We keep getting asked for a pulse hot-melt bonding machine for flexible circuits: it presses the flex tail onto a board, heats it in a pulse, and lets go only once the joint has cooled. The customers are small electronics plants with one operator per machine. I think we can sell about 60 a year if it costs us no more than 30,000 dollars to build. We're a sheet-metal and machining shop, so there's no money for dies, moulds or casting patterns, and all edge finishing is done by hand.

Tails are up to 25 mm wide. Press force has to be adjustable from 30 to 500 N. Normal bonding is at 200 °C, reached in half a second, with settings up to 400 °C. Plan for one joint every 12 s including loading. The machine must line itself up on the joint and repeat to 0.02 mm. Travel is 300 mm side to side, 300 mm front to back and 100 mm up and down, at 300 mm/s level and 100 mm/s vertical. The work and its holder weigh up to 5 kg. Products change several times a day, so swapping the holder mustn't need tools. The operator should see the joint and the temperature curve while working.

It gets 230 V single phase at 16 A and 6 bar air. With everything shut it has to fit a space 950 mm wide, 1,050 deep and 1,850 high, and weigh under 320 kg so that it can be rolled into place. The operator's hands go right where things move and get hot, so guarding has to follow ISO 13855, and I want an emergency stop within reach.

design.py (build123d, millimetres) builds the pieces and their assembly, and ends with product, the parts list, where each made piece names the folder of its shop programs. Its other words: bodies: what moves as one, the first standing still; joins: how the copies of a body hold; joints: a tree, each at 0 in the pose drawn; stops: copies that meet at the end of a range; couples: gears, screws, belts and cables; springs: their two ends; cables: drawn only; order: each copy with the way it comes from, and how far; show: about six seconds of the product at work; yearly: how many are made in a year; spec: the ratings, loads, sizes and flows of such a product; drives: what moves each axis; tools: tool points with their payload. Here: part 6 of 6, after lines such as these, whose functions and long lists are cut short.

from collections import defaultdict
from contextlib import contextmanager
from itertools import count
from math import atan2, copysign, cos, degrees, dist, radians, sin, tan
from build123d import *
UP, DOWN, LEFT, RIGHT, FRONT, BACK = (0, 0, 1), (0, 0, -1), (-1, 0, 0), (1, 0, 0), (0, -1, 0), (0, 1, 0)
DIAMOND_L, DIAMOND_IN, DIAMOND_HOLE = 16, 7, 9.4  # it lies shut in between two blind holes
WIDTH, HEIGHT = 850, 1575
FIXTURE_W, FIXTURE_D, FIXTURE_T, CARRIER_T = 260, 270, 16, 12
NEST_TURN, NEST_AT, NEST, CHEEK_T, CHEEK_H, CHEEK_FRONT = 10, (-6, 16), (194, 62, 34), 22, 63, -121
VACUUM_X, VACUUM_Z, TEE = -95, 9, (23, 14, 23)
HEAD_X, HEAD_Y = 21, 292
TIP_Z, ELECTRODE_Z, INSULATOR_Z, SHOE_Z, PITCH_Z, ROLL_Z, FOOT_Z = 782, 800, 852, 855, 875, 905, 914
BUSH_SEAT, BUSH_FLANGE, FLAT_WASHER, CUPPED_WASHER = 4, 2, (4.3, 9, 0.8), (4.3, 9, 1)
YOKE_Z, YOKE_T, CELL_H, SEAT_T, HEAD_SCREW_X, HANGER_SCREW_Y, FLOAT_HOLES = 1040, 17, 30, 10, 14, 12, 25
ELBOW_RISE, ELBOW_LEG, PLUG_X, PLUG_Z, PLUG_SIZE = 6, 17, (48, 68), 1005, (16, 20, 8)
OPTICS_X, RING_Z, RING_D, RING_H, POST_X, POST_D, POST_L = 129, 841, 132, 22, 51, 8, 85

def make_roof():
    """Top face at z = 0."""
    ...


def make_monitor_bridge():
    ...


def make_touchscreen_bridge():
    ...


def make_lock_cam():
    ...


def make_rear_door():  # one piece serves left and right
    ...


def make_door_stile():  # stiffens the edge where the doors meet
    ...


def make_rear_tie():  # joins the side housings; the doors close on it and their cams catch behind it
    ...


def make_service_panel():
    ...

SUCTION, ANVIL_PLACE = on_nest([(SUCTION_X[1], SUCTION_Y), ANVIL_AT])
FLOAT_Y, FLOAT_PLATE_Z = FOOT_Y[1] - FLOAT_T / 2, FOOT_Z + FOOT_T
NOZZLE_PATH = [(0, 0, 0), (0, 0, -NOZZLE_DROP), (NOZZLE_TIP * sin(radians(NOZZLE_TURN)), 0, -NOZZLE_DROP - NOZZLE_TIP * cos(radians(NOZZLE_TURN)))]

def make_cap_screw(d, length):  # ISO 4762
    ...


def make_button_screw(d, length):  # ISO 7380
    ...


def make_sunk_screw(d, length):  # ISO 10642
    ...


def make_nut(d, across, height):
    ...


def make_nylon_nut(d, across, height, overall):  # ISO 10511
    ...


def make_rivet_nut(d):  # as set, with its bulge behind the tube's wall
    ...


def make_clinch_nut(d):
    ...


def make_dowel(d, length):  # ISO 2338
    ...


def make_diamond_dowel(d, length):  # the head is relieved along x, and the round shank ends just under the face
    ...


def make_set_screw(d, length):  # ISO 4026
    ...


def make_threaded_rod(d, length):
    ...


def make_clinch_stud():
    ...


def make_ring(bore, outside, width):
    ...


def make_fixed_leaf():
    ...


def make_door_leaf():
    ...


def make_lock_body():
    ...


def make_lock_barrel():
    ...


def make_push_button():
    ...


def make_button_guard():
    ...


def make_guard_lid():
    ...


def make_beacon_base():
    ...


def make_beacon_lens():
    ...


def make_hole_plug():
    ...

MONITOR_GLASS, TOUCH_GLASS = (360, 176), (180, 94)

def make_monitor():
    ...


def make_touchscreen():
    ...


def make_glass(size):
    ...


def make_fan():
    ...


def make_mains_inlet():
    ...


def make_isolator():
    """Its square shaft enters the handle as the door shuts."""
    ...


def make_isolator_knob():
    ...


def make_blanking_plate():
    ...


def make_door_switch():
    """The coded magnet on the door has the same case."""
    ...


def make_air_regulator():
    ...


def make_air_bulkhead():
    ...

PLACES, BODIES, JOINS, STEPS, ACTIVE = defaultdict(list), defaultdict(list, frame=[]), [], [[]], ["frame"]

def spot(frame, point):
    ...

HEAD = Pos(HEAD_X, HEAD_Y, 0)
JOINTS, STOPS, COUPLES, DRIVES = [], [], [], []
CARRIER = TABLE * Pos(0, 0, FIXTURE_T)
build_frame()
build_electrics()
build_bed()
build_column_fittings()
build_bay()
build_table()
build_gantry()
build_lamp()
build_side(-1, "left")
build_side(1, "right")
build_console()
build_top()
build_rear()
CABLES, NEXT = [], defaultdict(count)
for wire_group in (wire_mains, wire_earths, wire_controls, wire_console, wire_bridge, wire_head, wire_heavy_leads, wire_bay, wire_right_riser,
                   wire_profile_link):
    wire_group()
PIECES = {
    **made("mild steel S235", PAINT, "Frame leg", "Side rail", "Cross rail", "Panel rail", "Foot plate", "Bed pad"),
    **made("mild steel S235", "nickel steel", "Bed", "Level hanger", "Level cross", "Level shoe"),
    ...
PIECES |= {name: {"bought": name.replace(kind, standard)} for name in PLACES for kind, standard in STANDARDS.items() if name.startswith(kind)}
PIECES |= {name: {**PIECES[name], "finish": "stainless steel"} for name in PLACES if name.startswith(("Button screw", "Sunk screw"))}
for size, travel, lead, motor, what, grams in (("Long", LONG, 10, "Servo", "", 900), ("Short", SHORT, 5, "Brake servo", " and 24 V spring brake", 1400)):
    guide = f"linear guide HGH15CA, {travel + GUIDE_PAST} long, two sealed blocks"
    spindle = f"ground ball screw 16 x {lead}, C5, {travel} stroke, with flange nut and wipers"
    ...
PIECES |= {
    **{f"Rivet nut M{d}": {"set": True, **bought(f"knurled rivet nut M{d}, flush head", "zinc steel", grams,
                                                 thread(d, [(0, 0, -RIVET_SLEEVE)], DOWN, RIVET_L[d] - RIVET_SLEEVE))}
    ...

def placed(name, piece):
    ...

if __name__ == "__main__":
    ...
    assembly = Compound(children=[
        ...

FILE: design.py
        *placed("Door leaf", make_door_leaf()),  # Door leaf
        *placed("Fixed leaf", make_fixed_leaf()),  # Fixed leaf
        *placed("Lock body", make_lock_body()),  # Lock body
        *placed("Lock barrel", make_lock_barrel()),  # Lock barrel
        *placed("Lock cam", make_lock_cam()),  # Lock cam
        *placed("Monitor", make_monitor()),  # Monitor
        *placed("Monitor glass", make_glass(MONITOR_GLASS)),  # Monitor glass
        *placed("Monitor bridge", make_monitor_bridge()),  # Monitor bridge
        *placed("Touchscreen", make_touchscreen()),  # Touchscreen
        *placed("Touchscreen glass", make_glass(TOUCH_GLASS)),  # Touchscreen glass
        *placed("Touchscreen bridge", make_touchscreen_bridge()),  # Touchscreen bridge
        *placed("Button guard", make_button_guard()),  # Button guard
        *placed("Guard lid", make_guard_lid()),  # Guard lid
        *placed("Guarded button", make_push_button()),  # Guarded button
        *placed("Stop button", make_push_button()),  # Stop button
        *placed("Hole plug", make_hole_plug()),  # Hole plug
        *placed("Rear tie", make_rear_tie()),  # Rear tie
        *placed("Door switch", make_door_switch()),  # Door switch
        *placed("Roof", make_roof()),  # Roof
        *placed("Beacon base", make_beacon_base()),  # Beacon base
        *placed("Beacon lens", make_beacon_lens()),  # Beacon lens
        *placed("Rear door", make_rear_door()),  # Rear door
        *placed("Door stile", make_door_stile()),  # Door stile
        *placed("Door magnet", make_door_switch()),  # Door magnet
        *placed("Service panel", make_service_panel()),  # Service panel
        *placed("Fan", make_fan()),  # Fan
        *placed("Isolator", make_isolator()),  # Isolator
        *placed("Isolator knob", make_isolator_knob()),  # Isolator knob
        *placed("Blanking plate", make_blanking_plate()),  # Blanking plate
        *placed("Mains inlet", make_mains_inlet()),  # Mains inlet
        *placed("Air regulator", make_air_regulator()),  # Air regulator
        *placed("Air bulkhead", make_air_bulkhead()),  # Air bulkhead
        *placed("Button screw M3x6", make_button_screw(3, 6)),  # Button screw M3x6
        *placed("Button screw M3x8", make_button_screw(3, 8)),  # Button screw M3x8
        *placed("Button screw M4x6", make_button_screw(4, 6)),  # Button screw M4x6
        *placed("Button screw M4x8", make_button_screw(4, 8)),  # Button screw M4x8
        *placed("Button screw M4x10", make_button_screw(4, 10)),  # Button screw M4x10
        *placed("Button screw M4x12", make_button_screw(4, 12)),  # Button screw M4x12
        *placed("Button screw M4x35", make_button_screw(4, 35)),  # Button screw M4x35
        *placed("Button screw M5x8", make_button_screw(5, 8)),  # Button screw M5x8
        *placed("Button screw M5x10", make_button_screw(5, 10)),  # Button screw M5x10
        *placed("Button screw M5x16", make_button_screw(5, 16)),  # Button screw M5x16
        *placed("Cap screw M3x10", make_cap_screw(3, 10)),  # Cap screw M3x10
        *placed("Cap screw M3x12", make_cap_screw(3, 12)),  # Cap screw M3x12
        *placed("Cap screw M3x16", make_cap_screw(3, 16)),  # Cap screw M3x16
        *placed("Cap screw M4x8", make_cap_screw(4, 8)),  # Cap screw M4x8
        *placed("Cap screw M4x10", make_cap_screw(4, 10)),  # Cap screw M4x10
        *placed("Cap screw M4x12", make_cap_screw(4, 12)),  # Cap screw M4x12
        *placed("Cap screw M4x16", make_cap_screw(4, 16)),  # Cap screw M4x16
        *placed("Cap screw M4x20", make_cap_screw(4, 20)),  # Cap screw M4x20
        *placed("Cap screw M4x40", make_cap_screw(4, 40)),  # Cap screw M4x40
        *placed("Cap screw M5x12", make_cap_screw(5, 12)),  # Cap screw M5x12
        *placed("Cap screw M5x16", make_cap_screw(5, 16)),  # Cap screw M5x16
        *placed("Cap screw M5x20", make_cap_screw(5, 20)),  # Cap screw M5x20
        *placed("Cap screw M5x25", make_cap_screw(5, 25)),  # Cap screw M5x25
        *placed("Cap screw M5x40", make_cap_screw(5, 40)),  # Cap screw M5x40
        *placed("Cap screw M6x12", make_cap_screw(6, 12)),  # Cap screw M6x12
        *placed("Cap screw M6x16", make_cap_screw(6, 16)),  # Cap screw M6x16
        *placed("Cap screw M6x20", make_cap_screw(6, 20)),  # Cap screw M6x20
        *placed("Cap screw M8x25", make_cap_screw(8, 25)),  # Cap screw M8x25
        *placed("Cap screw M8x30", make_cap_screw(8, 30)),  # Cap screw M8x30
        *placed("Cap screw M10x20", make_cap_screw(10, 20)),  # Cap screw M10x20
        *placed("Clinch nut M3", make_clinch_nut(3)),  # Clinch nut M3
        *placed("Clinch nut M4", make_clinch_nut(4)),  # Clinch nut M4
        *placed("Clinch nut M5", make_clinch_nut(5)),  # Clinch nut M5
        *placed("Clinch nut M6", make_clinch_nut(6)),  # Clinch nut M6
        *placed("Clinch stud M4x10", make_clinch_stud()),  # Clinch stud M4x10
        *placed("Dowel 6x20", make_dowel(6, 20)),  # Dowel 6x20
        *placed("Diamond dowel", make_diamond_dowel(6, DIAMOND_L)),  # Diamond dowel
        *placed("Nut M4", make_nut(4, 7, 3.2)),  # Nut M4
        *placed("Nylon nut M4", make_nylon_nut(4, 7, 3.2, 5)),  # Nylon nut M4
        *placed("Nylon nut M5", make_nylon_nut(5, 8, 4.7, 6.2)),  # Nylon nut M5
        *placed("Rivet nut M4", make_rivet_nut(4)),  # Rivet nut M4
        *placed("Rivet nut M5", make_rivet_nut(5)),  # Rivet nut M5
        *placed("Rivet nut M6", make_rivet_nut(6)),  # Rivet nut M6
        *placed("Set screw M4x6", make_set_screw(4, 6)),  # Set screw M4x6
        *placed("Sunk screw M4x12", make_sunk_screw(4, 12)),  # Sunk screw M4x12
        *placed("Sunk screw M5x10", make_sunk_screw(5, 10)),  # Sunk screw M5x10
        *placed("Sunk screw M5x12", make_sunk_screw(5, 12)),  # Sunk screw M5x12
        *placed("Sunk screw M5x20", make_sunk_screw(5, 20)),  # Sunk screw M5x20
        *placed("Threaded rod M4x16", make_threaded_rod(4, 16)),  # Threaded rod M4x16
        *placed("Threaded rod M5x45", make_threaded_rod(5, 45)),  # Threaded rod M5x45
        *placed("Washer M4", make_ring(*FLAT_WASHER)),  # Washer M4
        *placed("Washer M5", make_ring(5.3, 10, 1)),  # Washer M5
    ])


TIP = spot(HEAD, (0, 0, TIP_Z))
BOND = spot(CARRIER, (*ANVIL_PLACE[:2], CARRIER_T + NEST[2]))
TOUCH_DOWN, PRESS = BOND[2] - TIP_Z, 4

product = {
    "name": "Pulse hot-melt bonding machine",
    "yearly": 60,
    "pieces": PIECES,
    "bodies": dict(BODIES),
    "joins": JOINS,
    "joints": JOINTS,
    "stops": STOPS,
    "couples": COUPLES,
    "drives": DRIVES,
    "springs": [{"copy": "Force spring-1", "from": ["ram", spot(HEAD, (0, 0, YOKE_Z - CELL_H - SEAT_T))],
                 "to": ["float", spot(HEAD, (0, 0, FLOAT_PLATE_Z + SEAT_T))]}],
    # Rails
    #   230 V 16 A           inlet, door-coupled isolator, filter, main breaker C16 with 30 mA trip; 2.5 mm2, sheathed as far as the filter
    #   230 V switched       contactor, mains terminals: three servo drives (2.8 A, 8.5 A peak) and, by the heater contactor, the pulse supply (9 A);
    #                        1.5 mm2 each; the axes stand still during a pulse
    #   24 V 10 A            control breaker C6, DC supply, fuse terminals: PLC, relays, switch, lights, computer, screens, fans
    #   2.5 V 800 A, pulsed  pulse supply, X chain, transformer, two bolted and clipped 35 mm2 leads of fine strands, electrodes, thermode;
    #                        full current flows for half a second of a 12 s cycle, so the transformer loses about 10 W
    #   Earth                inlet, earth terminals and their rail; a wire each to filter, DC supply, mains terminals, pulse supply, transformer, frame,
    #                        bed, console, both side housings, both doors, service panel, display panel and roof; a link from the right housing to the hood
    # Drives
    #   X, Y motor, encoder  X and Y servo drives; 4 x 0.75 mm2 and a screened lead each, through the bed's right cable way
    #   Z motor, encoder     Z servo drive, limited to 0.6 N m (680 N) downward; the same two leads, up the left column and through the X chain
    #   Z brake, 0.3 A       a safe output of the curtain relay, then the brake board's relay, switched by the Z drive; its own pair in the X chain
    #   Limits               two for each axis, on its drive, which stops in 2 of the 6 mm that are left; the float switch is in series with Z's lower one
    # Stops
    #   Emergency stop, both door switches, reset button: safety relay, which drops the contactor and the curtain relay
    #   Light curtain: curtain relay, which takes the torque off all three drives, sets the Z brake and drops the heater contactor;
    #     only both start buttons, by the two-hand relay, reset it. X and Y brake on their windings: 50 ms in all, for which ISO 13855 asks 100 mm
    #   Table switch: curtain relay. While it is covered, the table's edge is under 110 behind the beams, and Y has torque only with both buttons held
    #   Over-temperature contact of the temperature controller, and a timer on each pulse: curtain relay, which drops the heater contactor
    #   After any stop the PLC keeps the cooling air on, and lifts the head only once the tip is too cool to burn
    # Inputs and outputs
    #   Three home sensors, three panel buttons, curtain relay: PLC
    #   Two-hand relay, vacuum switch, air pressure, force amplifier, temperature controller: input module
    #   Load cell: force amplifier, tared before each touch-down. One thermocouple: the pulse supply's regulator; the other: the temperature controller.
    #     All three through the X chain
    #   Two valves, beacon, enables of pulse supply and safety relay: output module. Ring light, lamp: light controller
    #   Camera (powered by its lead), touchscreen, PLC, computer, pulse supply: network switch. Monitor, keyboard: computer
    # Air, 6 bar: regulator, bulkhead, valve island; cooling air, throttled to 2 bar, through the X chain and the elbow to the nozzle;
    #   vacuum through the Y chain, the fixture base's duct and the port seal to the nest
    "cables": CABLES,
    "order": STEPS[0],
    "tools": [{"on": "Thermode-1", "at": TIP, "payload_kg": 1}, {"on": "Fixture base-1", "at": spot(CARRIER, (0, 0, 0)), "payload_kg": 5}],
    "show": [
        {"move": {"Y": HEAD_Y - BOND[1], "X": BOND[0] - HEAD_X - OPTICS_X, "Z": 32}, "seconds": 1.2},  # the camera finds the joint
        {"light": True, "seconds": 0.4},
        {"move": {"X": BOND[0] - TIP[0]}, "seconds": 0.8},
        {"move": {"Z": TOUCH_DOWN}, "seconds": 0.8},
        {"move": {"Z": TOUCH_DOWN - PRESS, "float": PRESS}, "seconds": 0.9},  # press, heat, cool
        {"move": {"Z": TOUCH_DOWN, "float": 0}, "seconds": 0.3},
        {"move": {"Z": 32}, "seconds": 0.7},
        {"move": {"Y": 0, "X": 0, "Z": 0}, "seconds": 0.9},
    ],
    "spec": {
        "grams": 275000,
        "size": [WIDTH, None, 1651],
        "volts": 230,
        "watts": 3400,
        "hot": {"Thermode-1": 400},  # the highest setting; it bonds at 200
        "loads": [{"on": "Anvil-1", "newtons": 500, "way": list(DOWN), "at": BOND}, {"on": "Thermode-1", "newtons": 500, "way": list(UP), "at": TIP}],
        "flows": [{"of": "air", "bar": 2, "in": spot(PLACES["Air elbow"][0], (1 - ELBOW_LEG, 0, ELBOW_RISE)),
                   "out": spot(PLACES["Cooling nozzle"][0], Vector(NOZZLE_PATH[-1]) + Vector(-1, 0, 1)), "bore": 2},
                  {"of": "air", "bar": 0.6, "in": spot(CARRIER, (*SUCTION[:2], CARRIER_T + NEST[2] - 2)),  # below the room's pressure, and drawn in at three holes
                   "out": spot(PLACES["Push fitting"][0], (2 - TEE[0], *TEE[1:])), "bore": 2}],
        "mates": [["Monitor bridge-1", "VESA 100"], ["Touchscreen bridge-1", "VESA 100"]],
    },
}
